We are a start-up that watches fishing grounds and searches for people lost at sea, and our first crews are waiting for aircraft.
We need an unarmed twin-boom camera aircraft with a pusher engine, flown without a pilot from patrol boats.

1. Volume and cost: 40 a year, at a works cost of 60,000 euros each, all moulds and dies included in the first year's batch.
2. Maker: a sheet-metal and machining shop that also forms plastics and prints nylon. It has no composite lay-up, and we cannot pay for injection moulds.
3. Size: span up to 5.4 m. For stowage it comes apart into pieces no longer than 2.3 m. Two people rig it on deck with hand tools in 20 minutes.
4. Mass: up to 40 kg empty. Our launcher takes 61 kg.
5. Launch: the shuttle grips two flat lugs under the wing, 6 mm thick, with their middles 913 mm apart, and accelerates them at 12 g.
6. Recovery: no runway and no net. It flies into an 8 mm rope that hangs from a mast. Where the rope holds, it pulls with up to 3,500 N sideways and 1,100 N aft.
7. Flight: five hours at 30 m/s on kerosene, since we carry no petrol, with pull-ups to 3.5 g.
8. Cameras: steadied daylight and thermal video of the sea ahead and below.
9. Customers' equipment: 11 kg, held by M5 bolts on a 100 by 50 mm grid, with 28 V, 350 W and Ethernet.
10. If the engine stops, controls and radio work for another 20 minutes.
11. The crew can stop the engine from outside, at least 0.5 m from the propeller.
12. It lives in salt air and flies in rain.

**Design reasoning**

**What launcher, rope and pull-up ask**

At 61 kg the launcher pushes with 61 × 12 × 9.81 = 7.2 kN, or 3.6 kN on each lug. The payload pulls back with 1.3 kN. A 3.5 g pull-up needs 2.1 kN of lift. I rate each outer wing at 610 N, centred 0.8 m out. Sharing the lift by plan area gives 740 N, so I check the wing joint with that.

The lugs' spacing settles the booms. Each lug is screwed to a 15 mm rib of 7075 aluminium that also carries a boom, so the booms stand 934 mm apart and the launch force enters spar and tail directly.

**Catching a hanging rope**

A belly hook needs a horizontal line, and this rope hangs. So the wing catches it: the leading edge sweeps back 7.8 degrees, and the rope should slide out into a 10 mm throat at the tip. That needs friction below tan 7.8° = 0.14, which rope on metal can exceed: it has to be measured, and the edge made slicker or swept further if the rope sticks. A 12 mm tube of 7075 backs the outer wing's edge. In the throat a hardened stainless block narrows the rope's way from 9 mm to 3 mm, with teeth and a barb, and a sprung latch shuts behind the rope.

**Two roots for each wing**

One square joiner between the spars would be simplest. But 1,100 N aft at 1.85 m gives 2.0 kN m, and over the joiner's 2,830 mm³ that is 720 MPa. 7075 yields near 500. So a lug on the rear spar enters a cross tube 155 mm behind the joiner, and the two work as a couple of 13 kN. The joiner's M8 bolt bears on both walls of the centre spar, with 6.6 kN at each. A longer M6 bolt has a plain shank, and the joiner's hole would have to be widened for 7 mm at each end to clear it. Across that gap 6.6 kN × 7 mm / 2 over the thread's 12.7 mm³ is 1,820 MPa, where even the strongest class yields. So the joiner is threaded right up to both faces, and the bolt, 35 mm long, up to its head. What remains is an arm of 2.3 mm, from the middle of the spar's 4 mm wall across the joiner's 0.3 mm of play. There an M6 would still see 1,200 MPa. The M8 has 31 mm³ and 37 mm² of thread: 490 MPa in bending and 180 MPa in shear, or 580 MPa taken together. Its class 10.9 yields near 900. Tightening adds tension, and about 350 MPa of it, or 13 kN, would use up the rest, so the torque must be set well below that. The joint still needs a load test.

In lift the joiner works alone. It is weakest at its first lightening hole outboard, where 9.7 mm of width remains: 740 N × 0.8 m × 0.55 over 1,070 mm³ is about 300 MPa.

**Shells without lay-up**

The fuselage is rolled from 0.8 mm aluminium, drawn tight on turned rings and closed by a bonded strap. The outer wings have pressed 0.5 mm aluminium skins. Polycarbonate would need no press, but is some thirty times less stiff for its thickness, too soft for a 1.85 m panel. The centre wing is short and swells in both directions, from 53 mm thick at its ends to 96 mm in the middle, so there formed polycarbonate wins. Fairings, caps and tail cones are printed in nylon: 40 sets a year do not repay moulds.

**One section for eight surfaces**

The cost aim decides here. Flaps, ailerons, elevators and rudders could each have their own formed skins. Instead all are sawn from one extruded polycarbonate profile, about 5 m for an aircraft and 200 m a year, and need one die.

Each has its own servo. If the full air pressure of a 50 m/s dive acts behind the hinge, an aileron needs 1,530 Pa × 0.91 m × 0.055 m × 0.0275 m = 2.1 N m, and its servo gives 3. An elevator needs 0.9 of 3 N m, and a rudder 0.8 of 1.2. The surfaces turn on 4 mm steel pins; each rudder's foot has a bronze bush.

**Fuel in the middle**

The tank lies under the wing, so that burning fuel hardly shifts the balance. A welded aluminium tank would have long seams to keep tight; a rotation-moulded nylon one has none, and its moulded waist acts as a baffle. It should hold about 14 l, or 11.5 kg. With a lift-to-drag ratio of 10, full weight needs 60 N × 30 m/s / 0.65 = 2.8 kW at the propeller, and the generator about 0.7 kW. At 0.5 kg/kWh that lasts 6.6 hours. A 6 kW heavy-fuel two-stroke leaves power to climb.

**Booms and tail round the propeller**

The propeller's tips clear the booms by about 200 mm. The booms are 51 mm aluminium tubes with 1 mm walls. The tail's rated 210 N gives each 105 N × 1.22 m, or about 70 MPa where it leaves its socket. The fins lean inward and carry the tailplane at their tops, which closes the frame. The cooling hood is formed from PPSU, because it stands beside the hot cylinder; ceramic bushes and a steel shield keep heat from it.

**A steady picture**

Geared drives would show their backlash on screen, so pan and tilt each use a direct torque motor of 0.25 N m in a four-point bearing. A 1.2 kg camera ball has about 0.005 kg m², and reaches 120 degrees a second in 0.04 s. With three times that inertia on the pan axis it takes about 0.12 s. Four rubber mounts keep out engine shake. There are no brakes: the ball is balanced, but the yoke swings during launch.

**Power that outlives the engine**

A 600 W generator feeds the payload directly and the flight bus through a diode. A 6 Ah battery feeds only the flight bus, through another. The branches' full 9.6 A at 28 V make 269 W, for which its 151 Wh would last 34 minutes. But the charger stops at 27.7 V, with the pack about three quarters full, which leaves some 25 minutes. Two data buses each serve half the control surfaces. The braided main loom passes through a duct over the tank; wing and boom connectors mate as the parts slide home. Fuel hoses stay behind the tank.

Coil and pumps take their current through a plug in the fuselage's right side, 0.65 m ahead of the propeller. Pulling it stops the engine.

**Building it and rigging it**

The tank is bedded in its two frames, which then go into the centre tube; tray, loom and centre wing follow. The engine, nose and tail are built as modules, then the outer wings. With its nose on, the fuselage would be 2.58 m long, so the nose comes off at four large screws and seven plugs. Each wing has two screws and the tail four. Hatches reach the plugs, and seven screws free the nose's left shell for turret work.

**Check against the brief**

- Cost: not costed; parts, hours, moulds and dies must be priced before release. The shared profile, printed parts and formed shells serve it.
- Size: met. Span is 4.87 m of 5.4 m, and the longest piece, an outer wing with its joiner, 2.03 m of 2.3 m. Rigging time is to be tested.
- Mass: 36 kg empty is the design figure, to be confirmed on the scales. With 11 kg of payload and full fuel it takes off at 58.5 kg. If it grows to 40 kg, 1.5 kg of fuel stays ashore.
- Launcher: the lugs fit; 12 g is to be tested.
- Rope: the bolt at the wing's root is the weak spot, and holds by calculation, with 580 MPa against 900, if its torque is limited; that the rope slides to the tip isn't shown; the root and the catch are to be tested.
- Pull-up: the wing joint holds by calculation, with 300 MPa against 500; the whole wing is to be load-tested.
- Speed and endurance: to be flown.
- Cameras: not met, for want of daylight video far ahead. The thermal camera sees ahead and below. The nose hides the daylight camera's view near the horizon and cuts into it until it looks about 25 degrees down, so that camera does not see the sea far ahead. The nose's flanks cut in beyond about 30 degrees of pan. The nose must be cut back above the turret, and the air probe raised with it, until the daylight camera sees the horizon; how far has to be worked out from its field of view, and more rain will reach the ball. Steadiness is to be tested in flight.
- Payload: grid and Ethernet met; 11 kg at 12 g is to be tested. With the charger on, power suffices only while the servo branch draws under 2.8 A of its 5 A, and its steady draw has to be measured; if every flight branch peaks, demand is 22.1 A against 21.4 A even with the charger idle, and the battery must help the flight bus, until a generator and rectifier of at least 670 W are fitted, which also covers the charger. Payload power ends with the generator.
- Reserve power: met by calculation, about 25 minutes against 20, as charged on board.
- Engine stop: met, 0.65 m against 0.5 m.
- Weather: to be tested. Boards are varnished and the hatch over the wing's junction board has a gasket, but the avionics bay is vented and salt can enter. So its plugs are packed with silicone grease, and topped up when the nose is refitted.

Two more weak spots remain. There is no fuel gauge; the engine controller adds up what it injects, which misses a leak, so the tank needs a level sensor before release. And a full payload moves the balance well forward: by a hand sum the elevators must then add about 55 N of down force, which only flying will confirm; whether they can at launch speed has to be worked out first.

The model that follows still has the old nose. I release no aircraft for the rope before the wing's root is load-tested and the rope is shown to slide to the tip, and none to a crew before the nose is changed and the tank has its level sensor.

design.py (build123d, millimetres) builds the pieces and their assembly, and ends with product, the parts list, where each made piece names the folder of its shop programs. Its other words: bodies: what moves as one, the first standing still; joins: how the copies of a body hold; joints: a tree, each at 0 in the pose drawn; stops: copies that meet at the end of a range; loops: pins that close a linkage; springs: their two ends; order: each copy with the way it comes from, and how far; show: about six seconds of the product at work; stands: false if it is held, hung or bolted down; mounted: what a wall, door or bench holds; yearly: how many are made in a year; spec: the ratings, loads, sizes and flows of such a product; drives: what moves each axis; tools: tool points with their payload; balances: it walks, flies, swims or balances; harnesses: wires and cables with their ends, holds and runs, cut to length. Part 1 of 6:

FILE: design.py
"""Twin-boom camera aircraft with a pusher engine, launched by catapult and caught by a wing tip hook.

x points forward, y to the left wing, z up from the fuselage's axis. Angles round the fuselage count from its top toward the left.
Shells and frames are drawn on the aircraft's datum, as its loft lines are; shared pieces round their own origins.
"""
import math
from functools import cache

from build123d import *


X, Y, Z, O = Vector(1, 0, 0), Vector(0, 1, 0), Vector(0, 0, 1), Vector(0, 0, 0)
SIDES = (-1, 1)  # right, left
BOND, FIT, SEAM = 0.15, 0.1, 0.22  # glue lines under skins, between cut faces and between formed halves
PITCH = {2: 0.4, 2.5: 0.45, 3: 0.5, 4: 0.7, 5: 0.8, 6: 1, 8: 1.25, 10: 1.5, 16: 1}

# Rated loads: 61 kg at 3.5 g in flight and 12 g on the launcher; newtons on one outer wing, on the tailplane, and outward and aft in a hook
PAYLOAD_KG, LAUNCH_G, PANEL_LIFT, TAIL_LIFT, ROPE_PULL, ROPE_DRAG = 11, 12, 610, 210, 3500, 1100

TUBE_R, TUBE_WALL = 118.5, 0.8
TUBE_IN = TUBE_R - TUBE_WALL
TUBE_SEAM, STRAP_ARC = 161, 4.5  # a shell springs open over its rings, is drawn tight on them and on a mandrel at its free end, and is closed by a bonded strap
BLADE_DROP = 80
AXIS_HEIGHT = TUBE_R + BLADE_DROP
SPIGOT_R = TUBE_IN - FIT
NOSE_JOINT, FRONT_JOINT, AFT_JOINT, COWL_JOINT, COWL_END = 875, 606, -283, -718, -975
RING_WALL, RING_LAP, RING_BORE, FACE_RING_BORE, RING_BOLT_R = 2, 20, 109, 106, 111.5
FRONT_SCREWS = [(625, a) for a in (45, 135, -135, -45)]
AFT_SCREWS = [(AFT_JOINT - 19, s * a) for s in SIDES for a in (15, 44, 72, 172)]
COWL_SCREWS = [(-730, a) for a in (50, 115, 180, 245, 310)]
COWL_EDGE, COWL_EAR, COWL_SWEEP = 78, 40, (-805, -744)
SIDE_HATCHES, HATCH_LENGTH, HATCH_ARC, HATCH_LAP = (440, -490), 240, (93, 150), 6  # on the left side
HATCH_SCREWS = [(x, a) for a in (HATCH_ARC[0] - 3, HATCH_ARC[1] + 3) for x in (-105, 0, 105)]
AVIONICS_HATCH, AVIONICS_HATCH_LENGTH, AVIONICS_HATCH_ARC = 735, 160, (26, 68)  # over the power board's plugs and fuses
AVIONICS_HATCH_SCREWS = [(x, a) for a in (AVIONICS_HATCH_ARC[0] - 3, AVIONICS_HATCH_ARC[1] + 3) for x in (-70, 0, 70)]
STATIC_PORTS, DRAIN_D = [(645, s * 112) for s in SIDES], 5  # a flush pair on the parallel body cancels sideslip
STRAKE_X, STRAKE_ANGLE, STRAKE_SLOPE, STRAKE = -935, 100, 17, (72, 8, 5)
VENT_X, VENT_ARC = (629, 862), 6
VENT_HOLES = [(VENT_X[0] + 14 + 9 * i + 4.5 * (a == 0), a) for a in (-3.2, 0, 3.2) for i in range(23)]
VENT_SLOTS = [(x, x + 58, s * 90 - 3.5, s * 90 + 3.5) for s in SIDES for x in (646, 714, 782)]
CHINE_X, CHINE_ARC = (-262, 602), (75.5, 84)
SERVICE = (-386, -349, -122, -84)
SERVICE_X, PLUG_ANGLE, FILLER_ANGLE = -367.5, -96, -112
FRAMES, FRAME_T, POST_Y, POST_D, POST_Z = (150, -80), 15, 45, 16, (100, 152)
FRAME_SCREWS = [(x, a) for x in FRAMES for a in (-42, 42, 100, 180)]  # they set the frames' station and roll
TANK_X, TANK_R, TANK_TOP, TANK_WALL, BEDDING = (-300, 255), 105, 77, 3.2, 3  # poured sealant takes up the moulding's scatter
WAIST_X, WAIST_NECK, WAIST_GAP = sum(TANK_X) / 2, 44, 16  # the moulded waist is the tank's baffle
TANK_PORTS = [(-24, -80), (-35, 45), (-60, 50), (35, 55)]  # feed, fill, return, vent
DUCT_X, DUCT, DUCT_Z = (-270, 255), (32, 16, 1), 105  # the main loom is drawn through it over the tank
TRUNK_X, PUCK_X, BLADE_X, VENT_PIPE = 105, 484, -348, (-420, 174)
FIREWALL_X, BULKHEAD_X, PLATE_T = -738, 890, 3
TRAY_Z, TRAY_T, TRAY_HALF, RAIL_LENGTH = 22, 1.5, 101, 150
AVIONICS_END, ENGINE_TRAY_END = 655, -500
PAYLOAD_X, PAYLOAD_T, PAYLOAD_MIDDLE, TRAY_LUGS, TRAY_LUG_Y, TRAY_LUG_L = (265, 565), 2, 350, (285, 415, 545), 94, 40
PAYLOAD_BOLTS = [(x, y) for x in (290, 390, 490) for y in (-75, -25, 25, 75)]  # M5 nuts, for bolts from below
BEND_R = 3

NOSE_ROWS = [(866, 119, 119, -119), (872, 130, 129, -140), (884, 138, 137, -151), (910, 146, 145, -156), (950, 153, 154, -158),
             (1005, 159, 161, -161), (1070, 162, 165, -163), (1135, 163, 166, -163)]
DOME_X, DOME_R, NOSE_WALL = 1186, 163, 1.8
SLOT_HALF, SLOT_TOP, SLOT_BACK, FORMER_X, COLLAR_X = 75, 13, 1150, 1120, 861.5
FORMER_T, FORMER_SCREWS, CLEAT_ANGLES, CLEAT, CLEAT_SLOPE, SWITCH_X, GROUND_X = 6, (12, 62, 118, 168), (15, 62, 110), (12, 20), 16, 1150, 1085  # on the left side
PANEL_X, PANEL_Z = (1004, 1260), (-82, 77)
PANEL_SCREWS = [(1015, 47, 152), (1015, -50, 151), (1243, 33, 149), (1243, -33, 149)]  # x, z, half width there
PROBE_TIP, PROBE_D, PROBE_ROOT, PITOT_PORT = 1513, 11, 1402, (1290, 108, 0)
BREATHER = Vector(78, -104, 98).normalized()

# Turret
TURRET, BALL_R, BALL_HALF, BALL_WALL, TILT = Vector(1241, 0, -18), 104, 55, 1.5, 30
YOKE_TOP, YOKE_HALF, YOKE_WIDTH, BENCH_BACK, BENCH_WIDTH = 113, 60, 56, -48, 50
DRIVE_FACE, DRIVE_TOP, DRIVE_BOLT_R, OUTPUT_BOLT_R, BOARD_BOLT_R = -5, 29.5, 33.5, 11, 27.5
DECK_Z, DECK_T, DECK_HALF, DECK_END, ISOLATOR_H = 82, 2, 97, 1268, 15
ISOLATORS = [(x, s * y) for x, y in ((1256, 82), (1160, 55)) for s in SIDES]
DECK_SCREWS = [(s * 80, z) for s in SIDES for z in (0, 54)]
CHEEK_SCREWS = [(-17, 54), (17, 54)]
CAMERAS = [(31, 42), (-31, 50)]  # height and window of the daylight and the thermal camera
CAMERA_SCREWS = [(y, z) for z in (14, -14) for y in (-18, 18)]
SHELL_SCREWS, SEAM_SCREW_Z = [(-36, 0), (36, 0)], 95
GYRO_Y, GYRO_SCREW, IDLER_D, AXLE_SHOULDER = 40, 15.5, 12, 8
LEG_PLAY, BALL_GASKET, SEAM_STOP_D = 0.3, 1, 8  # sealant beds the bench's legs in the rear half; the front half shuts on a gasket, against two stops

# Aerofoils: nose x, nose z, crown x, crown z, half thickness, hinge x, hinge z.
SKIN, WING_SKIN, PRINT_WALL = 1.1, 0.5, 1.4
ROOT_Y, TIP_Y, MID_Y, HINGE_Z = 530, 2380, 1450, 162
ROOT_ROW = (131, 157, 40, 168, 26.5, -123, HINGE_Z)
TIP_ROW = (-122, 146, -185, 160, 20.5, -250, HINGE_Z)
CENTRE_ROWS = {y: (*row, *ROOT_ROW[5:]) for y, row in {
    0: (311, 141, 90, 170.5, 48), 38: (309, 141, 88, 170.5, 47.5), 75: (303, 141, 84, 170, 46.5), 105: (283, 143, 76, 170, 44.5),
    127: (248, 145, 66, 170, 42.5), 153: (202, 148, 56, 170, 40), 195: (161, 152, 47, 170, 36.5), 255: (143, 155, 42, 170, 33),
    335: (135, 157, 40, 169.5, 30), 430: (132, 157, 40, 168.5, 27.5), ROOT_Y: ROOT_ROW[:5]}.items()}
TIP_CAP_ROWS = [(0.1, 0, 1), (20, 6, 0.93), (38, 22, 0.72), (50, 46, 0.42), (56, 76, 0.12)]  # outward, nose set back, thickness
SADDLE_ROWS = [(36, -172, 334, 111), (68, -171, 331, 105), (100, -170, 326, 101), (133, -169, 304, 97), (166, -168, 262, 96)]  # z, rear, front, half width
SADDLE_WALL, SADDLE_FOOT, SADDLE_JOINT = 2, 52.5, 0.8
TOP_HATCH_X, TOP_HATCH_HALF, TOP_SCREW_X, JUNCTION_Z = (62, 293), 74, 274, 140
LEDGE, LEDGE_DEPTHS, GASKET_SQUEEZE = 7, (2.4, 4.6), 0.4  # the hatch's gasket lies on it
EDGE_LINER_Y = (150, 525.5)  # it laps the centre skins' seam where the rope can strike
SPAR_X, SPAR_Z, CENTRE_SPAR, OUTER_SPAR, SPAR_BORE, LOCK_Y = 55, 163, 34, 30, 26, 508
BORE_CORNER, END_RIB_T, ROOT_RIB_T, TIP_RIB_T, RIB_T, REAR_SPAR_T, PANEL_GAP = 1, 4, 5, 8, 4, 3, 0.2
PANEL_Y = (ROOT_Y + PANEL_GAP + ROOT_RIB_T, TIP_Y - TIP_RIB_T)
SPAR_SWEEP = math.degrees(math.atan2(SPAR_X - TIP_ROW[2], PANEL_Y[1] - PANEL_Y[0]))
JOINER, JOINER_CHAMFER, JOINER_IN, JOINER_OUT, TIP_PLUG, EDGE_TUBE_D, EDGE_TUBE_WALL = SPAR_BORE - 0.3, 1, 130, 150, 40, 12, 1
# The rope's pull aft crosses a wing's root as a couple: the joiner pulls on its lock bolt, and the rear spar pushes on the cross tube
CROSS_TUBE, CROSS_BORE, CROSS_TUBE_AT = 16, 13, (-100.1, 163.9)
DRAG_LUG_Y, DRAG_LUG_W, DRAG_LUG_T, DRAG_PLATE_T = (496, 655), 11, 12, 2
DRAG_LUG_Z = CROSS_TUBE_AT[1] - (CROSS_BORE - DRAG_LUG_T) / 2
BAY_HALF = 82
RIB_STATIONS = dict(zip("ABCDEF", (-640, -360, -BAY_HALF, BAY_HALF, 350, 620)))  # along the hinge from the servo bay
WING_PLUG_X, WING_PLUG_Z, WING_PLUG_SCREW, WING_PLUG_FLANGE, DOWEL_X, WING_CABLE = 0, 167, 13, 2.5, -85, 30
COMPASS, COMPASS_AT = (26, 22, 8), (62, -1)  # on a rib of the left wing, 300 from the nearest servo
LAUNCH_LUG = [(-42, 172), (-42, 116), (20, 97), (36, 96), (48, 132), (28, 138), (28, 172)]
LUG_T, LUG_SCREWS = 6, [(-28, 161), (14, 161)]

# Control surfaces share one profile
NOSE_R, SURFACE_CHORD, PROFILE_WALL, SHROUD, REAR_SPAR = 10, 55, 1, 7, 13
CAP_T, CAP_FLOOR, CAP_PLUG, END_PLAY, PIN_D, TORQUE_TUBE = 6.5, 1.5, 12, 0.3, 4, (16, 0.5)
HORN_T, HORN_TAIL, HORN_PEGS = 4, 30, ((0, 10), (-20, 5))
HORN_SLOT = 0.8  # the peg on the hinge centres a horn plate; the rear one stands in a slot, and takes only the torque
HORN, RUDDER_HORN, SHORT_LINK, LONG_LINK, ELEVATOR_DROP, EYE_W = 24, 8, 60, 100, 6, 4
SERVO, SMALL_SERVO = (40, 20, 38), (34, 15, 34)  # length, thickness, height
SERVO_TRAY_T, HINGE_EYE_T, HINGE_EYE_GAP = 3, 3, 4
LINK_Z = RIB_T / 2 + END_PLAY + CAP_T - CAP_FLOOR + EYE_W / 2
ELEVATOR_REACH = math.sqrt(LONG_LINK ** 2 - ELEVATOR_DROP ** 2)

# Hooks
THROAT, HOOK_T, BARREL_X, BARREL_D, BARREL_Z = 10, 8, (-117, -72), 11, 142
HOOK_SCREWS = [(-191, SPAR_Z), (-177, SPAR_Z)]
JAW = [(-167, 3.4), (-159, 4), (-159, 3), (-144, 9)]  # an 8 mm rope is driven over the barb into a wedge of 60% of its section
JAW_HALF, JAW_GROOVE, JAW_FLOOR = 7.5, 3, 5.5  # two grooves leave three teeth across the rope
CAP_SCREW, CAP_SEAT = (-238, HINGE_Z), 5
LATCH_PIVOT, LATCH_LENGTH, LATCH_HALF, LATCH_T, LATCH_SWING, LATCH_SPRING = (-112.5, 2.5), 20, 1.8, 3, 35, 18
LATCH_HUB_R, LATCH_TAIL, LATCH_TAIL_W, LATCH_PRELOAD = 2.8, 7.7, 2, 4.5
LATCH_ANGLE = math.degrees(math.asin((THROAT + HOOK_T / 2 - LATCH_PIVOT[1] - LATCH_HALF) / LATCH_LENGTH))

# Booms and tail. A fin's heights run up its own leaning plane from the boom's axis
BOOM_Y, BOOM_Z, BOOM_D, BOOM_WALL, BOOM_X = 467, 200, 51, 1, (-1279, -178)
BOOM_PLUG = BOOM_D - 2 * BOOM_WALL - 2 * FIT
SOCKET_X, SOCKET_HEEL, SOCKET_END, SOCKET_FLAT, SOCKET_SCREWS, BOOM_SCREWS, BOOM_RIB_T = -100, -165, -280, 20, (-116, -155), (-200, -255), 15
KEY_PIN = 4  # from the mating face to the pin that clocks each half of a boom's connector
CONE_ROWS = [(-1440, 0, 25.5), (-1565, 8.5, 17), (-1635, 14.5, 10.5), (-1674, 17, 5), (-1680, 17, 2)]  # x, height, radius
FIN_LEAN, FIN_SEAM, FIN_TOP, FIN_LAP = 9.8, 114, 358, 16
FIN_ROWS = ((-1255, 0, -1395, 0, 17, -1563, 0), (-1455, 0, -1540, 0, 12.5, -1656, 0))
RUDDER_SWEEP = math.degrees(math.atan2(FIN_ROWS[0][5] - FIN_ROWS[1][5], FIN_TOP))
RUDDER_SPAN, RUDDER_LINK, FIN_SCREWS = (29, 355), 8, (-1513, -1412)
TAIL_ROW, TAIL_SPAR_X, TAIL_SPAR, ELBOW_R, TAIL_CABLE_X = (-1465, 0, -1545, 0, 12.5, -1659, 0), -1505, (16, 1), 34, -1605
TAIL_HALF = BOOM_Y - FIN_TOP * math.sin(math.radians(FIN_LEAN)) - ELBOW_R * math.cos(math.radians(FIN_LEAN))
TAIL_Z = BOOM_Z + FIN_TOP * math.cos(math.radians(FIN_LEAN)) + ELBOW_R * (1 - math.sin(math.radians(FIN_LEAN)))
TAIL_BOX, TAIL_DOME_X = (-1586, -1487, 85, 21), -1572  # rear, front, half width, depth
TAIL_RIBS, TAIL_ROD_D, TAIL_ROD_BACK = (178, 274), 4, 3.7

# Power module
MOUNT_H, MOUNT_SPACING, ENGINE_PLATE_T, GENERATOR_L, ENGINE_BOLT_R = 20, 55, 6, 40, 44
ENGINE_X = FIREWALL_X - PLATE_T - MOUNT_H - ENGINE_PLATE_T
CYLINDER_X, CASE_END, FLANGE_X, HUB_L, PROP_BOLT_R = -880, -1012, -1029, 28, 18
BLADE_ROWS = [(24, 26, 45, 0), (60, 44, 43, 0), (110, 56, 27, 0), (170, 50, 18, 0), (220, 38, 14, 4), (255, 22, 13, 17), (274, 7, 12, 36)]  # radius, chord, pitch, sweep
HOOD_ROWS = [(-992, 34, 116), (-978, 42, 160), (-950, 48, 204), (-910, 50, 229), (-855, 50, 236), (-785, 49, 233), (-720, 44, 222), (-670, 37, 207), (-635, 31, 195)]  # x, half width, top
HOOD_X, HOOD_FOOT, HOOD_WALL = (-989, -636), 100, 1.2
HOOD_ROOT_GAP = 0.15  # of the weld along the crest
HOOD_HEM = [(-842, 70), (-605, 70), (-605, 155), (-680, 155), (-712, 123), (-750, 123)]
HOOD_SCREWS, HOOD_TIE, HOOD_TIE_HALF, SPARK_PLUG = [(CYLINDER_X + s * 28, 127) for s in SIDES], (-733, 153), 43.6, (CYLINDER_X, 0, 175)
GROMMETS = [(-25, -88), (25, -88), (25, 75), (-25, 75)]

# Boards and boxes: middle x, y, length, width, height
POWER_BOARD, AUTOPILOT, JUNCTION_BOARD, STANDOFF = (725, 0, 90, 150), (828, 35, 60, 70), (207, 0, 60, 100), 8
BUS_VOLTS = 28
BOXES = {"Rectifier": (720, -45, 100, 70, 36), "Air data unit": (820, -45, 50, 36, 18), "Radio": (765, 48, 110, 66, 24),
         "Video processor": (985, -35, 100, 66, 28), "Battery": (1030, 46, 150, 72, 44), "Charger": (1085, -45, 50, 36, 18),
         "Engine controller": (-590, 48, 100, 70, 28), "Generator coupling": (-535, -2, 24, 24, 22), "Fuel pump": (-590, 48, 122, 40, 36), "Lift pump": (-620, 0, 70, 30, 32),
         "Header tank": (-590, -48, 122, 46, 56), "Payload socket": (540, 50, 24, 40, 22)}


# ---------------------------------------------------------------- features
def rod(at, way, d, length):
    return Solid.make_cylinder(d / 2, length, Plane(Vector(at), z_dir=way))


def block(xs, ys, zs):
    (x0, x1), (y0, y1), (z0, z1) = map(sorted, (xs, ys, zs))
    return Solid.make_box(x1 - x0, y1 - y0, z1 - z0, Plane((x0, y0, z0)))


def prism(plane, outline, start, end):
    """A face, or a list of corners, swept along the plane's normal."""
    face = Face(Wire.make_polygon(outline)) if isinstance(outline, list) else outline
    return Solid.extrude(plane.offset(start) * face, plane.z_dir * (end - start))


def rounded(xs, ys, r, front_r=None):
    """A rectangle with round corners; those at its greater x may have a radius of their own."""
    face = Face(Wire.make_polygon([(xs[0], ys[0]), (xs[1], ys[0]), (xs[1], ys[1]), (xs[0], ys[1])]))
    face = face.fillet_2d(r, face.vertices().group_by(Axis.X)[0])
    return face.fillet_2d(front_r or r, face.vertices().group_by(Axis.X)[-1])


def cut(*shapes):
    add(list(shapes), mode=Mode.SUBTRACT)


def keep(shape):
    add(shape, mode=Mode.INTERSECT)


def hole(at, along, d, depth, kind="drill"):
    """A hole that is drilled in a jig; kind is drill, ream or tap."""
    return dict(at=Vector(at), along=Vector(along).normalized(), d=d, depth=depth, kind=kind)


def pilot(h):
    """Diameter and depth of the drill that opens a hole."""
    if h["kind"] == "tap":
        return h["d"] - PITCH[h["d"]], h["depth"] + 3 * PITCH[h["d"]]
    return (round(20 * (h["d"] - 0.2)) / 20, h["depth"] + 1) if h["kind"] == "ream" else (h["d"], h["depth"])


def drill(holes):
    cut(*[rod(h["at"] - h["along"], h["along"], h["d"], h["depth"] + 1) for h in holes])
    if piloted := [h for h in holes if h["kind"] != "drill"]:
        cut(*[rod(h["at"], h["along"], *pilot(h)) for h in piloted])


def spun(profile, plane=Plane.XY):
    """A profile of (radius, height) revolved about the plane's normal."""
    corners = [plane.from_local_coords((r, 0, h)) for r, h in profile]
    return Solid.revolve(Face(Wire.make_polygon(corners)), 360, Axis(plane.origin, plane.z_dir))


def turned(profile, holes=(), plane=Plane.XY):
    with BuildPart() as piece:
        add(spun(profile, plane))
        if holes:
            drill(holes)
    return piece.part


def sleeve(bore, d, z0, z1):
    return turned([(bore / 2, z0), (d / 2, z0), (d / 2, z1), (bore / 2, z1)])


def plate(sketch, z0, z1, holes=(), plane=Plane.XY):
    with BuildPart() as piece:
        extrude(plane.offset(z0) * sketch, z1 - z0, dir=plane.z_dir)
        if holes:
            drill(holes)
    return piece.part


def pierce(points, d):
    with Locations(*points):
        Circle(d / 2, mode=Mode.SUBTRACT)


def window(xs, ys, r=0):
    cut(rounded(xs, ys, r) if r else Face(Wire.make_polygon([(xs[0], ys[0]), (xs[1], ys[0]), (xs[1], ys[1]), (xs[0], ys[1])])))


def circle_of(r, count, first=45):
    return [(r * math.cos(a), r * math.sin(a)) for a in (math.radians(first + 360 * i / count) for i in range(count))]


def mix(a, b, f):
    return tuple(p + (q - p) * f for p, q in zip(a, b))


def radial(angle):
    return Vector(0, math.sin(math.radians(angle)), math.cos(math.radians(angle)))


def on_tube(x, angle, r=TUBE_R):
    return X * x + radial(angle) * r


def mirrored(shape):
    with BuildPart() as piece:
        add(shape.mirror(Plane.XZ))
    return piece.part


# ---------------------------------------------------------------- loft lines
def even(rows, count):
    """Rows at even steps along the curve of their first two sizes, on lines that never overshoot the given ones."""
    steps = [math.dist(a[:2], b[:2]) for a, b in zip(rows, rows[1:])]
    rates = [[(q - p) / h for p, q in zip(a, b)] for a, b, h in zip(rows, rows[1:], steps)]
    slopes = [rates[0], *([2 * p * q / (p + q) if p * q > 0 else 0 for p, q in zip(a, b)] for a, b in zip(rates, rates[1:])), rates[-1]]
    laid = []
    for i in range(count):
        s, k = i * sum(steps) / (count - 1), 0
        while k < len(steps) - 1 and s > steps[k]:
            s, k = s - steps[k], k + 1
        t, h = s / steps[k], steps[k]
        laid.append(tuple((1 + 2 * t) * (1 - t) ** 2 * a + t * (1 - t) ** 2 * h * p + t * t * (3 - 2 * t) * b + t * t * (t - 1) * h * q
                          for a, b, p, q in zip(rows[k], rows[k + 1], slopes[k], slopes[k + 1])))
    return laid


def contour(row, side, tail):
    """One side of an aerofoil from its nose aft: to the trailing edge with tail, else to the shroud ahead of the hinge."""
    nose_x, nose_z, crown_x, crown_z, half, hinge_x, hinge_z = row
    crown, hinge = crown_z + side * half, hinge_z + side * NOSE_R
    points = [Vector(crown_x + (nose_x - crown_x) * math.cos(t), nose_z + (crown_z - nose_z) * math.sin(t) ** 2 + side * half * math.sin(t)) for t in (math.radians(10 * i) for i in range(10))]
    end = 1 if tail else 1 - SHROUD / (crown_x - hinge_x)
    points += [Vector(crown_x + (hinge_x - crown_x) * w, crown + (hinge - crown) * w ** 1.8) for w in (end * i / 8 for i in range(1, 9))]
    if tail:
        points += [Vector(mix((hinge_x, hinge), (hinge_x - SURFACE_CHORD, hinge_z + side * 1.3), i / 3)) for i in (1, 2, 3)]
    return points


def inset(points, side, depth, drift=None):
    """The contour moved inward; drift is each point's shift for a millimetre of span, which widens the wall's cut."""
    moved = [points[0] - X * depth * (math.hypot(1, drift[0].X) if drift else 1)]
    for i in range(1, len(points)):
        along = (points[min(i + 1, len(points) - 1)] - points[i - 1]).normalized()
        inward = Vector(-along.Y, along.X) * side
        moved.append(points[i] + inward * depth * (math.hypot(1, drift[i].dot(inward)) if drift else 1))
    return moved


def curve(points):
    return Edge.make_spline(list(points), parameters=list(range(len(points))))


def loop(*runs):
    """A closed wire of curves through runs of points, with straight lines between them."""
    edges = []
    for run, following in zip(runs, runs[1:] + runs[:1]):
        edges += ([curve(run)] if len(run) > 1 else []) + [Edge.make_line(run[-1], following[0])]
    return Wire(edges)


def outline(row, depth=0, tail=False):
    """A whole aerofoil, from its lower rear end round the nose to its upper rear end."""
    lower, upper = (inset(contour(row, side, tail), side, depth) for side in SIDES)
    return lower[:0:-1] + upper


def lift(plane, points):
    return [plane.from_local_coords(p) for p in points]


def foil_body(stations, depth=0, tail=False):
    return Solid.make_loft([loop(lift(plane, outline(row, depth, tail))) for plane, row in stations], len(stations) == 2)


def skin_lines(stations, side, tail, wall=SKIN):
    """Outer and inner contour of a skin at each station. The two skins part by a glue line at the nose."""
    grid, lines = [contour(row, side, tail) for _, row in stations], []
    for k, (plane, _) in enumerate(stations):
        a, b = max(k - 1, 0), min(k + 1, len(grid) - 1)
        span = (stations[b][0].origin - stations[a][0].origin).length
        drift = [(q - p) / span for p, q in zip(grid[a], grid[b])]
        pair = [inset(grid[k], side, depth, drift) for depth in (0, wall)]
        pair[1][-1] = Vector(pair[0][-1].X, pair[1][-1].Y)
        lines.append([lift(plane, [points[0] + Y * side * BOND / 2] + points[1:]) for points in pair])
    return lines


def skin(stations, side, tail=False, wall=SKIN):
    return Solid.make_loft([loop(outer, inner[::-1]) for outer, inner in skin_lines(stations, side, tail, wall)], len(stations) == 2)


def skin_layer(stations, side, depths):
    """What lies between two depths under a skin that runs to the trailing edge."""
    return Solid.make_loft([loop(a[1], b[1][::-1]) for a, b in zip(*(skin_lines(stations, side, True, depth) for depth in depths))])


def span_plane(y):
    return Plane.XZ.offset(-y)


def fin_row(h):
    return mix(*FIN_ROWS, h / FIN_TOP)


def fin_stations(*heights):
    return [(Plane.XY.offset(h), fin_row(h)) for h in heights]


CENTRE = [(span_plane(y), row) for y, *row in even([(y, *CENTRE_ROWS[abs(y)]) for y in sorted({s * y for y in CENTRE_ROWS for s in SIDES})], 37)]
PANEL = [(span_plane(ROOT_Y + PANEL_GAP), ROOT_ROW), (span_plane(TIP_Y), TIP_ROW)]
FIN = fin_stations(FIN_SEAM + 0.3, FIN_TOP - 0.3)
TAILPLANE = [(span_plane(s * (TAIL_HALF - 0.3)), TAIL_ROW) for s in SIDES]
HINGE_ROOT = Vector(ROOT_ROW[5], ROOT_Y + PANEL_GAP, HINGE_Z)
HINGE_WAY = (Vector(TIP_ROW[5], TIP_Y, HINGE_Z) - HINGE_ROOT).normalized()
RUDDER_WAY = Z.rotate(Axis.Y, -RUDDER_SWEEP)


def handed(v, side):
    """A point or direction of the left side, on that side."""
    v = Vector(v)
    return Vector(v.X, side * v.Y, v.Z)


def hinge_at(y):
    return HINGE_ROOT + HINGE_WAY * ((y - HINGE_ROOT.Y) / HINGE_WAY.Y)


def panel_row(y):
    return mix(ROOT_ROW, TIP_ROW, (y - HINGE_ROOT.Y) / (TIP_Y - HINGE_ROOT.Y))


def centre_row(y):
    (a, inner), (b, outer) = next(pair for pair in zip(CENTRE, CENTRE[1:]) if pair[1][0].origin.Y >= y)
    return mix(inner, outer, (y - a.origin.Y) / (b.origin.Y - a.origin.Y))


def bay_plane(along=0, side=1):
    """Square to the wing's hinge, so far outward of the servo bay's middle: x forward, y up."""
    return Plane(handed(hinge_at(MID_Y) + HINGE_WAY * along, side), handed(HINGE_WAY.cross(Z), side), handed(HINGE_WAY, side) * -side)


def rudder_plane(h):
    return Plane((fin_row(h)[5], 0, h), Y.cross(RUDDER_WAY), RUDDER_WAY)


def panel_section(plane, depth, tail=False):
    """The left wing's aerofoil where a plane cuts it, in that plane."""
    ends = [[plane.to_local_coords(p) for p in lift(station, outline(row, depth, tail))] for station, row in PANEL]
    return [Vector(mix((a.X, a.Y), (b.X, b.Y), a.Z / (a.Z - b.Z))) for a, b in zip(*ends)]


def height_at(row, x, side, depth=0):
    points = inset(contour(row, side, False), side, depth)
    a, b = next((a, b) for a, b in zip(points, points[1:]) if b.X <= x)
    return a.Y + (b.Y - a.Y) * (x - a.X) / (b.X - a.X)


def nose_sections(depth):
    """Plane, half width and half height of the nose's ellipses."""
    dome = [(DOME_X + DOME_R * math.sin(t), *(k * DOME_R * math.cos(t) for k in (1, 1, -1))) for t in map(math.radians, (0, 15, 30, 45, 60, 74, 86))]
    rows = even(NOSE_ROWS + dome, 36)
    for k, (x, half, top, bottom) in enumerate(rows):
        a, b = rows[max(k - 1, 0)], rows[min(k + 1, len(rows) - 1)]
        slope = math.atan2(b[1] - a[1], b[0] - a[0])
        yield Plane((x + depth * math.sin(slope), 0, (top + bottom) / 2), Y, X), half - depth * math.cos(slope), (top - bottom) / 2 - depth * math.cos(slope)


@cache
def nose_body(depth=0):
    rings = [lift(plane, [(wide * c, high * s) for c, s in circle_of(1, 24, 0)]) for plane, wide, high in nose_sections(depth)]
    return Solid.make_loft([Wire([Edge.make_spline(ring, periodic=True, parameters=list(range(25)))]) for ring in rings])


def on_nose(x, angle, depth=0):
    """A point of the nose, so far under its surface, and the outward normal there."""
    return max(nose_body(depth).faces().sort_by(SortBy.AREA)[-1].find_intersection_points(Axis(X * x, radial(angle))), key=lambda hit: hit[0].dot(radial(angle)))


def full_round(half_x, half_y, power, angles):
    """Points of a superellipse."""
    return [Vector(half_x * c * k, half_y * s * k) for c, s in ((math.cos(t), math.sin(t)) for t in map(math.radians, angles)) for k in [(abs(c) ** power + abs(s) ** power) ** (-1 / power)]]


def saddle_body(depth):
    return Solid.make_loft([Wire([Edge.make_spline([p + Vector((rear + front) / 2, 0, z) for p in full_round((front - rear) / 2 - depth * 1.2, half - depth, 6, range(-175, 185, 10))],
                                                   periodic=True, parameters=list(range(37)))]) for z, rear, front, half in SADDLE_ROWS])


def hood_sections(depth):
    """Plane and crown of the hood's sections, from the left side over to the right."""
    rows = even([(x, top, half) for x, half, top in HOOD_ROWS], 22)
    for k, (x, top, half) in enumerate(rows):
        a, b = rows[max(k - 1, 0)], rows[min(k + 1, len(rows) - 1)]
        slope = math.atan2(b[1] - a[1], b[0] - a[0])
        shift = depth * (math.sin(slope) if b is not rows[k] else 1)
        half += shift * (b[2] - a[2]) / (b[0] - a[0]) - depth
        yield Plane.YZ.offset(x + shift), [p + Y * (top - 30) for p in full_round(half, 30 - depth * math.cos(slope), 2.8, range(0, 181, 15))]


def hood_body(depth):
    return Solid.make_loft([loop(lift(plane, crown), *(lift(plane, [(s * crown[0].X, 70 - depth)]) for s in SIDES)) for plane, crown in hood_sections(depth)])


def cone_body(depth):
    rows = [(BOOM_X[0] - FIT + 2 * depth, 0, BOOM_D / 2)] + CONE_ROWS[:3 if depth else None]
    return Solid.make_loft([Wire.make_circle(r - depth, Plane((x, 0, h), -Y, X)) for x, h, r in rows], True)


def elbow_stations():
    """From the left fin's top round to the tailplane's end, in the fin's frame."""
    turn = 90 - FIN_LEAN
    return [(Plane(Pos(0, -ELBOW_R, FIN_TOP) * Rot(turn * i / 5, 0, 0) * Pos(0, ELBOW_R, 0)), mix(FIN_ROWS[1], TAIL_ROW, math.sin(math.pi * i / 10))) for i in range(6)]


def tip_body():
    wires = []
    for out, back, thick in TIP_CAP_ROWS:
        rear = TIP_ROW[5] - SURFACE_CHORD
        points = [(rear + out / 8 + (p.X - rear) * (1 - (back + out / 8) / (TIP_ROW[0] - rear)), HINGE_Z + (p.Y - HINGE_Z) * thick) for p in outline(TIP_ROW, 0, True)]
        wires.append(loop(lift(span_plane(TIP_Y + out), points)))
    return Solid.make_loft(wires)


def blade_body():
    wires = []
    for r, chord, pitch, sweep in BLADE_ROWS:
        plane = Plane((-HUB_L / 2, sweep, r), (-Y).rotate(Axis.Z, pitch), Z)
        wires.append(Wire([Edge.make_ellipse(chord / 2, max(0.8, 6.5 - r / 48), plane)]))
    return Solid.make_loft(wires)


# ---------------------------------------------------------------- fuselage
def sector(x0, x1, a0, a1, r0, r1):
    """A curved slab of the fuselage between two stations, angles and radii."""
    return Solid.revolve(Face(Wire.make_polygon([on_tube(x, a1, r) for x, r in ((x0, r0), (x1, r0), (x1, r1), (x0, r1))])), a1 - a0, Axis.X)


def over_tube(x, y, d):
    return x, math.degrees(math.asin(y / TUBE_R)), d


def hatch_opening(x, length=HATCH_LENGTH, arc=HATCH_ARC):
    return x - length / 2, x + length / 2, *arc


def hatch_holes(x, screws=HATCH_SCREWS):
    return [(x + dx, a, 3.4) for dx, a in screws]


def hatch_cover(length, arc, screws):
    return (-length / 2 - 8, length / 2 + 8), (arc[0] - HATCH_LAP, arc[1] + HATCH_LAP), TUBE_R, [], hatch_holes(0, screws)


def drains(*stations):
    return [(x, 180, DRAIN_D) for x in stations]


def strap(rear, front):
    return (rear, front), (TUBE_SEAM - STRAP_ARC, TUBE_SEAM + STRAP_ARC), TUBE_R + FIT, [], []


ALL_ROUND = (TUBE_SEAM - 359.8, TUBE_SEAM - 0.2)
SHELLS = {  # stations, angles, inner radius, windows, holes
    "avionics_tube": ((FRONT_JOINT + 0.4, NOSE_JOINT), ALL_ROUND, TUBE_IN, VENT_SLOTS + [hatch_opening(AVIONICS_HATCH, AVIONICS_HATCH_LENGTH, AVIONICS_HATCH_ARC)],
                      [(*p, 6.6) for p in FRONT_SCREWS] + [(*p, 3) for p in STATIC_PORTS] + hatch_holes(AVIONICS_HATCH, AVIONICS_HATCH_SCREWS) + drains(640, 845)),
    "centre_tube": ((AFT_JOINT, FRONT_JOINT), ALL_ROUND, TUBE_IN, [hatch_opening(SIDE_HATCHES[0])],
                    hatch_holes(SIDE_HATCHES[0]) + [over_tube(x, s * POST_Y, POST_D + 3) for x in FRAMES for s in SIDES] + [(TRUNK_X, 0, 40), (PUCK_X, 0, 10.5)]
                    + [(*p, 4.2) for p in FRAME_SCREWS] + drains(-255, -62, 168, 578)),
    "aft_tube": ((COWL_JOINT, AFT_JOINT - 0.8), ALL_ROUND, TUBE_IN, [hatch_opening(SIDE_HATCHES[1]), SERVICE],
                 hatch_holes(SIDE_HATCHES[1]) + [(*p, 5.5) for p in AFT_SCREWS] + [(BLADE_X, 180, 10.5), (*VENT_PIPE, 6.2)] + drains(-690, -595, -500, -316)),
    "avionics_strap": strap(FRONT_JOINT + 0.4, COLLAR_X - 1), "centre_strap": strap(AFT_JOINT, FRONT_JOINT), "aft_strap": strap(COWL_JOINT, AFT_JOINT - 0.8),
    "side_hatch": hatch_cover(HATCH_LENGTH, HATCH_ARC, HATCH_SCREWS),
    "avionics_hatch": hatch_cover(AVIONICS_HATCH_LENGTH, AVIONICS_HATCH_ARC, AVIONICS_HATCH_SCREWS),
    "vent_screen": (VENT_X, (-VENT_ARC, VENT_ARC), TUBE_R + FIT / 2, [], [(*p, 3) for p in VENT_HOLES]),
    "cowl": ((COWL_END, COWL_JOINT - 0.4), (COWL_EAR, 360 - COWL_EAR), TUBE_IN, [], [(*p, 4.5) for p in COWL_SCREWS])}


def rolled(name):
    stations, angles, r, windows, holes = SHELLS[name]
    with BuildPart() as shell:
        add(sector(*stations, *angles, r, r + TUBE_WALL))
        cut(*[sector(*w, r - 2, r + 3) for w in windows], *[rod(on_tube(x, a, r - 4), radial(a), d, 8) for x, a, d in holes])
    return shell.part


def make_avionics_tube():
    return rolled("avionics_tube")


def make_centre_tube():
    return rolled("centre_tube")


def make_aft_tube():
    return rolled("aft_tube")


def make_side_hatch():
    return rolled("side_hatch")


def make_avionics_hatch():
    return rolled("avionics_hatch")


def make_avionics_strap():
    return rolled("avionics_strap")


def make_centre_strap():
    return rolled("centre_strap")


def make_aft_strap():
    return rolled("aft_strap")


def make_vent_screen():
    return rolled("vent_screen")


def cowl_edge():
    """Station and angle of the cowl's rim, where it sweeps up to its ears."""
    return [(COWL_SWEEP[0] + (COWL_SWEEP[1] - COWL_SWEEP[0]) * math.sin(t), COWL_EDGE - (COWL_EDGE - COWL_EAR + 1) * (1 - math.cos(t))) for t in (math.radians(10 * i) for i in range(10))]


def make_cowl():
    with BuildPart() as cowl:
        add(rolled("cowl"))
        rim = [(x, on_tube(x, a, TUBE_R - TUBE_WALL / 2).Z) for x, a in cowl_edge()]
        cut(prism(Plane.XZ, Face(loop(rim, [(COWL_END - 5, rim[-1][1])], [(COWL_END - 5, rim[0][1])])), -130, 130))
    return cowl.part


def make_cowl_strake():
    length, width, high = STRAKE
    with BuildPart() as strake:
        with BuildSketch():
            SlotOverall(length, width)
        extrude(amount=high, taper=25)
    return strake.part


def ring_profile(bonded_end, free_end, land, bore):
    """A joint ring: a thin lap that is bonded into one tube, and a thick land for screws at its free end."""
    way = math.copysign(1, free_end - bonded_end)
    return [(SPIGOT_R - RING_WALL, bonded_end), (SPIGOT_R, bonded_end), (SPIGOT_R, free_end - way), (SPIGOT_R - 1, free_end), (bore, free_end),
            (bore, free_end - way * land), (SPIGOT_R - RING_WALL, free_end - way * land)]


def radial_taps(screws, d, depth=13):
    return [hole(on_tube(x, a, SPIGOT_R), -radial(a), d, depth, "tap") for x, a in screws]


RING_BOLTS = circle_of(RING_BOLT_R, 6, 0)
RINGS = {
    "front_ring": (ring_profile(FRONT_JOINT - RING_LAP, FRONT_JOINT + 26, 14, RING_BORE), radial_taps(FRONT_SCREWS, 6)),
    "aft_ring": (ring_profile(AFT_JOINT + RING_LAP, AFT_JOINT - 25, 12, RING_BORE), radial_taps(AFT_SCREWS, 5)),
    "engine_ring": (ring_profile(COWL_JOINT + RING_LAP, FIREWALL_X, 13, FACE_RING_BORE), radial_taps(COWL_SCREWS, 4) + [hole((FIREWALL_X, *p), X, 5, 15, "tap") for p in RING_BOLTS]),
    "nose_ring": (ring_profile(NOSE_JOINT - RING_LAP, BULKHEAD_X, 10, FACE_RING_BORE), [hole((BULKHEAD_X, *p), -X, 5, 12, "tap") for p in RING_BOLTS])}


def make_front_ring():
    return turned(*RINGS["front_ring"], Plane.YZ)


def make_aft_ring():
    return turned(*RINGS["aft_ring"], Plane.YZ)


def make_engine_ring():
    return turned(*RINGS["engine_ring"], Plane.YZ)


def make_nose_ring():
    return turned(*RINGS["nose_ring"], Plane.YZ)


WING_FRAME_HOLES = [hole((0, s * POST_Y, POST_Z[0]), -Z, 8, 24, "tap") for s in SIDES] + radial_taps([(0, a) for x, a in FRAME_SCREWS if x == FRAMES[0]], 4, 17)


def frame_bore():
    with BuildSketch() as bore:
        Circle(TANK_R + BEDDING)
        window((-120, 120), (TANK_TOP + BEDDING, 120))
        fillet(bore.vertices(), 25 + BEDDING)
    return bore.sketch


def make_wing_frame():
    with BuildSketch() as hoop:
        Circle(SPIGOT_R)
        cut(frame_bore())
        for s in SIDES:
            window((s * POST_Y - 9, s * POST_Y + 9), (POST_Z[0], 120))
        window((-DUCT[0] / 2 - BOND, DUCT[0] / 2 + BOND), (DUCT_Z - DUCT[1] / 2 - FIT, 130), 2)
    return plate(hoop.sketch, -FRAME_T / 2, FRAME_T / 2, WING_FRAME_HOLES, Plane.YZ)


LOOM_DUCT_HOLES = [hole((TRUNK_X, 0, DUCT[1] / 2), -Z, 25, 3)]


def make_loom_duct():
    width, high, wall = DUCT
    with BuildSketch() as section:
        RectangleRounded(width, high, wall + BORE_CORNER)
        RectangleRounded(width - 2 * wall, high - 2 * wall, BORE_CORNER, mode=Mode.SUBTRACT)
    return plate(section.sketch, *DUCT_X, LOOM_DUCT_HOLES, Plane.YZ)


WING_POST = [(4.25, 0), (POST_D / 2, 0), (POST_D / 2, POST_Z[1] - POST_Z[0] - 0.5), (POST_D / 2 - 0.5, POST_Z[1] - POST_Z[0]), (4.25, POST_Z[1] - POST_Z[0])]


def make_wing_post():
    return turned(WING_POST)


@cache
def tank_body(depth=0):
    with BuildPart() as body:
        add(rod((TANK_X[0] + depth, 0, 0), X, 2 * (TANK_R - depth), TANK_X[1] - TANK_X[0] - 2 * depth))
        cut(block((-400, 400), (-120, 120), (TANK_TOP - depth, 120)))
        fillet(body.edges().filter_by(Axis.X).group_by(Axis.Z)[-1], 25 - depth)
        fillet(body.edges().group_by(Axis.X)[0] + body.edges().group_by(Axis.X)[-1], 15 - depth)
        for s in SIDES:
            with BuildSketch() as waist:
                Polygon(*[(WAIST_X + k * (WAIST_GAP / 2 + depth + flare), s * y) for k, flare, y in ((-1, 0, WAIST_NECK / 2 - depth), (1, 0, WAIST_NECK / 2 - depth), (1, 5, 120), (-1, 5, 120))][::s], align=None)
                fillet(waist.vertices().group_by(Axis.Y)[0 if s > 0 else -1], 7 + depth)
            extrude(waist.sketch, 120, both=True, mode=Mode.SUBTRACT)
        fillet([e for e in body.edges() if all(abs(p.X - WAIST_X) < 2 * WAIST_GAP and abs(p.Y) > WAIST_NECK / 4 and (p.Z > TANK_TOP - 25 or math.hypot(p.Y, p.Z) > TANK_R - depth - FIT)
                                               for p in (e @ 0, e @ 0.5, e @ 1))], 7 - depth)
    return body.part


PICK_UP = Vector(WAIST_X, 0, TANK_WALL + 3.3 - TANK_R) - Vector(TANK_X[0], *TANK_PORTS[0])  # from the feed port to the middle of the floor
FUEL_TANK_HOLES = [hole((TANK_X[0], *p), way, 8, 8) for p, way in zip(TANK_PORTS, (PICK_UP, X, X, X))]


def make_fuel_tank():
    with BuildPart() as tank:
        add(tank_body())
        cut(tank_body(TANK_WALL))
        drill(FUEL_TANK_HOLES)
    return tank.part


def tube_points(angles, r):
    return [tuple(on_tube(0, a, r))[1:] for a in angles]


CHINE = tube_points([CHINE_ARC[0] + (CHINE_ARC[1] - CHINE_ARC[0]) * i / 4 for i in range(5)], TUBE_R + FIT) + tube_points([CHINE_ARC[1]], TUBE_R + 2.6) + tube_points([CHINE_ARC[0]], TUBE_R + 1.1)
RAIL = tube_points((76, 78, 80, 82.5), SPIGOT_R) + [(TRAY_HALF - 8, TRAY_Z - 4), (TRAY_HALF - 8, TRAY_Z), (TRAY_HALF + 0.5, TRAY_Z), (TRAY_HALF + 0.5, TRAY_Z + TRAY_T + 0.3),
                                                    (TRAY_HALF - 8, TRAY_Z + TRAY_T + 0.3), (TRAY_HALF - 8, TRAY_Z + TRAY_T + 3)]
RAIL_VOID = [(TRAY_HALF + 3, TRAY_Z - 2.5), (113.5, TRAY_Z - 3.5), (112, TRAY_Z + 4), (TRAY_HALF + 3, TRAY_Z + 3)]


def make_chine():
    return plate(Face(Wire.make_polygon(CHINE)), 0, CHINE_X[1] - CHINE_X[0], plane=Plane.YZ)


def make_tray_rail():
    return plate(Face(Wire.make_polygon(RAIL)) - Face(Wire.make_polygon(RAIL_VOID)), -RAIL_LENGTH / 2, RAIL_LENGTH / 2, plane=Plane.YZ)


HATCH_RAIL_HOLES = [hole((x, 0, 0), -Z, 3, 5.5, "tap") for x, _ in HATCH_SCREWS[:3]]


def make_hatch_rail():
    return plate(rounded((-130, 130), (-5, 5), 2), -4, 0, HATCH_RAIL_HOLES)


AVIONICS_RAIL_HOLES = [hole((x, 0, 0), -Z, 3, 5.5, "tap") for x, _ in AVIONICS_HATCH_SCREWS[:3]]


def make_avionics_rail():
    return plate(rounded((-90, 90), (-5, 5), 2), -4, 0, AVIONICS_RAIL_HOLES)


def box_screws(name):
    x, y, length, width, _ = BOXES[name]
    return [(x + s * (length / 2 + 5), y + t * (width / 2 - 7)) for s in SIDES for t in (SIDES if width > 50 else (0,))]


def clinch_holes(top, points):
    """Seats of M3 self-clinching nuts and standoffs."""
    return [hole((*p, top), -Z, 4.2, 4) for p in points]


PAYLOAD_TOP = TRAY_Z + TRAY_T
PAYLOAD_SCREWS = [(x, s * TRAY_LUG_Y) for s in SIDES for x in TRAY_LUGS]
PAYLOAD_TRAY_HOLES = clinch_holes(PAYLOAD_TOP, box_screws("Payload socket")) + [hole((*p, PAYLOAD_TOP), -Z, 6.4, 5) for p in PAYLOAD_BOLTS]
TRAY_LUG = tube_points((71, 73.5, 76, 78.3), SPIGOT_R) + [(114, PAYLOAD_TOP), (TRAY_LUG_Y - 7, PAYLOAD_TOP), (TRAY_LUG_Y - 7, PAYLOAD_TOP + 8), (105, PAYLOAD_TOP + 8)]
TRAY_LUG_HOLES = [hole((0, TRAY_LUG_Y, PAYLOAD_TOP), Z, 5, 10, "tap")]


def make_payload_tray():
    with BuildSketch() as tray:
        add(rounded(PAYLOAD_X, (-TRAY_HALF, TRAY_HALF), 5))
        pierce(PAYLOAD_SCREWS, 5.5)
    return plate(tray.sketch, PAYLOAD_TOP - PAYLOAD_T, PAYLOAD_TOP, PAYLOAD_TRAY_HOLES)


def make_tray_lug():
    return plate(Face(Wire.make_polygon(TRAY_LUG)), -TRAY_LUG_L / 2, TRAY_LUG_L / 2, TRAY_LUG_HOLES, Plane.YZ)


def board_holes(board):
    x, y, length, width = board
    return [(x + s * (length / 2 - 4.5), y + t * (width / 2 - 4.5)) for s in SIDES for t in SIDES]


def folded(plane, corners, t, start, end, radius=BEND_R):
    """Sheet folded along the plane's normal. The corners run counter-clockwise along its outer face."""
    points = [Vector(p) for p in corners]
    inward = [Vector(-w.Y, w.X) * t for w in ((b - a).normalized() for a, b in zip(points, points[1:]))]
    inner = [p + a + b for p, a, b in zip(points, [O] + inward, inward + [O])]
    face = Face(Wire.make_polygon(points + inner[::-1]))
    for run, r in ((points, radius + t), (inner, radius)):
        face = face.fillet_2d(r, [v for v in face.vertices() if any((Vector(v) - p).length < 0.01 for p in run[1:-1])])
    return prism(plane, face, start, end)


TRAY_LIP, TRAY_LIP_HALF = 26, 84
SHELVES = {"Avionics tray": ("Rectifier", "Air data unit", "Radio"), "Turret deck": ("Video processor", "Battery", "Charger"),
           "Engine tray": ("Engine controller", "Generator coupling", "Fuel pump", "Lift pump", "Header tank"), "Payload tray": ("Payload socket",)}
SHELF_SCREWS = {shelf: [p for name in names for p in box_screws(name)] for shelf, names in SHELVES.items()}
TRAY_SCREWS = [(y, TRAY_Z + 17) for y in (-34, 0, 34)]
AVIONICS_TRAY_HOLES = clinch_holes(TRAY_Z + TRAY_T, SHELF_SCREWS["Avionics tray"] + board_holes(POWER_BOARD) + board_holes(AUTOPILOT))
ENGINE_TRAY_HOLES = clinch_holes(TRAY_Z + TRAY_T, SHELF_SCREWS["Engine tray"])


def tray_window(root, way):
    """The wires' way from one side of a shelf to the other."""
    return rounded(sorted((root + way * 10, root + way * 29)), (-62, 62), 8)


def tray(root, end, holes):
    """A shelf that is screwed to a bulkhead by its lip and slides in two rails."""
    way = math.copysign(1, end - root)
    with BuildPart() as shelf:
        add(folded(Plane.XZ, [(root, TRAY_Z + TRAY_LIP), (root, TRAY_Z), (end, TRAY_Z)][::int(way)], TRAY_T, -TRAY_HALF, TRAY_HALF))
        cut(*[block((root - way, root + way * 16), (s * TRAY_LIP_HALF, s * 110), (0, 60)) for s in SIDES], *[rod((root - 3, *p), X, 3.4, 6) for p in TRAY_SCREWS])
        cut(prism(Plane.XY, tray_window(root, way), 0, 30))
        drill(holes)
    return shelf.part


def make_avionics_tray():
    return tray(BULKHEAD_X, AVIONICS_END, AVIONICS_TRAY_HOLES)


def make_engine_tray():
    return tray(FIREWALL_X, ENGINE_TRAY_END, ENGINE_TRAY_HOLES)


NOSE_BULKHEAD_HOLES = [hole((BULKHEAD_X, *p), X, 3, 5, "tap") for p in TRAY_SCREWS] + [hole((BULKHEAD_X, *p), X, 5.4, 6) for p in DECK_SCREWS]

def nose_section(x):
    """The room inside the nose's shell at that station."""
    section = (nose_body(NOSE_WALL + BOND) & block((x, x + 1), (-200, 200), (-200, 200))).faces().filter_by(Plane.YZ).sort_by(Axis.X)[0]
    points = [section.outer_wire().position_at(i / 36) for i in range(36)]
    return Face(Wire([Edge.make_spline([(p.Y, p.Z) for p in points], periodic=True)]))


FORMER_SEATS = [on_nose(FORMER_X + FORMER_T / 2, angle) for angle in FORMER_SCREWS]
NOSE_FORMER_HOLES = [hole(p - out * (NOSE_WALL + BOND), -out, 3, 7.5, "tap") for p, out in FORMER_SEATS]
CLEAT_FACE, CLEAT_PLAY = Z.rotate(Axis.Y, -CLEAT_SLOPE), 0.5
CLEATS = [Plane(p - way * CLEAT_PLAY, X, way) for angle in CLEAT_ANGLES for p, out in [on_nose(BULKHEAD_X + PLATE_T + FIT + CLEAT[0] / 2, angle, NOSE_WALL)] for way in [Vector(0, out.Y, out.Z).normalized()]]
NOSE_SEATS = FORMER_SEATS + [(c.origin + out * (NOSE_WALL + CLEAT_PLAY + FIT / 2), out) for c in CLEATS for out in [c.from_local_coords(CLEAT_FACE) - c.origin]]
NOSE_CLEAT_HOLES = [hole(O, -CLEAT_FACE, 3, 7.5, "tap")]


def make_nose_cleat():
    half, rise = CLEAT[0] / 2, CLEAT[0] / 2 * math.tan(math.radians(CLEAT_SLOPE))
    return plate(Face(Wire.make_polygon([(-half, -CLEAT[1]), (half, -CLEAT[1]), (half, rise), (-half, -rise)])), -half, half, NOSE_CLEAT_HOLES, Plane.XZ)


def make_nose_former():
    with BuildSketch() as hoop:
        add(nose_section(FORMER_X))
        with BuildSketch(mode=Mode.SUBTRACT):
            Circle(DOME_R - 20)
            window((-170, 170), (DECK_Z + FIT, 170))
        with BuildSketch(mode=Mode.SUBTRACT):  # relief for the side panel's frame
            add(rounded((-180, -120), (PANEL_Z[0] - 9, PANEL_Z[1] + 9), 1))
            Circle(DOME_R - 7.5, mode=Mode.SUBTRACT)
        window((-60, 60), (98, 135), 16)
    return plate(hoop.sketch, FORMER_X, FORMER_X + FORMER_T, NOSE_FORMER_HOLES, Plane.YZ)


def make_nose_bulkhead():
    with BuildSketch() as disc:
        add(nose_section(BULKHEAD_X))
        pierce(RING_BOLTS, 5.5)
        window((-64, 64), (-80, 14), 20)
        window((-50, 50), (52, 76), 11)
        window((-35, 35), (85, 100), 7)
    return plate(disc.sketch, BULKHEAD_X, BULKHEAD_X + PLATE_T, NOSE_BULKHEAD_HOLES, Plane.YZ)


def make_service_panel():
    x0, x1, a0, a1 = SERVICE
    with BuildPart() as panel:
        add(sector(x0 - 6, x1 + 6, a0 - 3, a1 + 3, TUBE_IN - 2.5, TUBE_IN - FIT))
        add(sector(x0 + 0.3, x1 - 0.3, a0 + 0.15, a1 - 0.15, TUBE_IN - 1, TUBE_R))
        cut(*[rod(on_tube(SERVICE_X, a, 110), radial(a), 16.2, 12) for a in (PLUG_ANGLE, FILLER_ANGLE)])
    return panel.part


@cache
def saddle():
    with BuildPart() as fairing:
        add(saddle_body(0))
        cut(Pos(0, 0, 0.2) * saddle_body(SADDLE_WALL))
        cut(rod((-200, 0, 0), X, 2 * (TUBE_R + BOND), 600).rotate(Axis.X, 180))
        cut(Pos(0, 0, -1) * foil_body(CENTRE, 0, True))  # the wing stands on its posts and flexes clear of the fairing
    return min((s for s in fairing.solids() if s.volume > 20000), key=lambda s: s.center().Z)


def make_saddle_front():
    with BuildPart() as half:  # parted to fit the printer
        add(saddle())
        keep(block((SADDLE_JOINT / 2, 400), (-150, 150), (SADDLE_FOOT, 200)))
    return half.part


def make_saddle_rear():
    with BuildPart() as half:
        add(saddle())
        keep(block((-200, -SADDLE_JOINT / 2), (-150, 150), (SADDLE_FOOT, 200)))
    return half.part


# ---------------------------------------------------------------- nose
def panel_outline(grow):
    return rounded((PANEL_X[0] - grow, PANEL_X[1] + grow), (PANEL_Z[0] - grow, PANEL_Z[1] + grow), 22 + grow, 72 + grow)


def nose_layer(outer, inner, within):
    return (nose_body(outer) & within) - nose_body(inner)


def nose_collar(depth):
    return rod((COLLAR_X - 5 * depth, 0, 0), X, 2 * (TUBE_R + BOND + NOSE_WALL - depth), 40)


def turret_slot():
    """The turret's slot as the router sees it, from the side."""
    r = math.sqrt((DOME_R - NOSE_WALL) ** 2 - SLOT_HALF ** 2)
    with BuildSketch() as slot:
        add(rounded((SLOT_BACK, DOME_X + 200), (-200, SLOT_TOP), 12))
        pierce([(DOME_X, 0)], 2 * r)
        window((SLOT_BACK - 1, DOME_X), (-r, 50))
        fillet([v for v in slot.vertices() if math.hypot(v.X - DOME_X, v.Y) < DOME_R and abs(v.X - DOME_X) > 1], 8.5)
    return slot.face()


def nose_half(side):
    half = block((800, 1400), (side * SEAM / 2, side * 200), (-200, 200))
    with BuildPart() as shell:
        add([nose_body(0) & half, nose_collar(-0.3) & half])
        cut(nose_body(NOSE_WALL), nose_collar(NOSE_WALL))
        cut(prism(Plane.XZ, turret_slot(), -200, 200))
    return shell.part


SWITCH_SEAT = Vector(SWITCH_X, DOME_R + FIT, 0)
GROUND_SEAT, GROUND_WAY = on_nose(GROUND_X, 90)
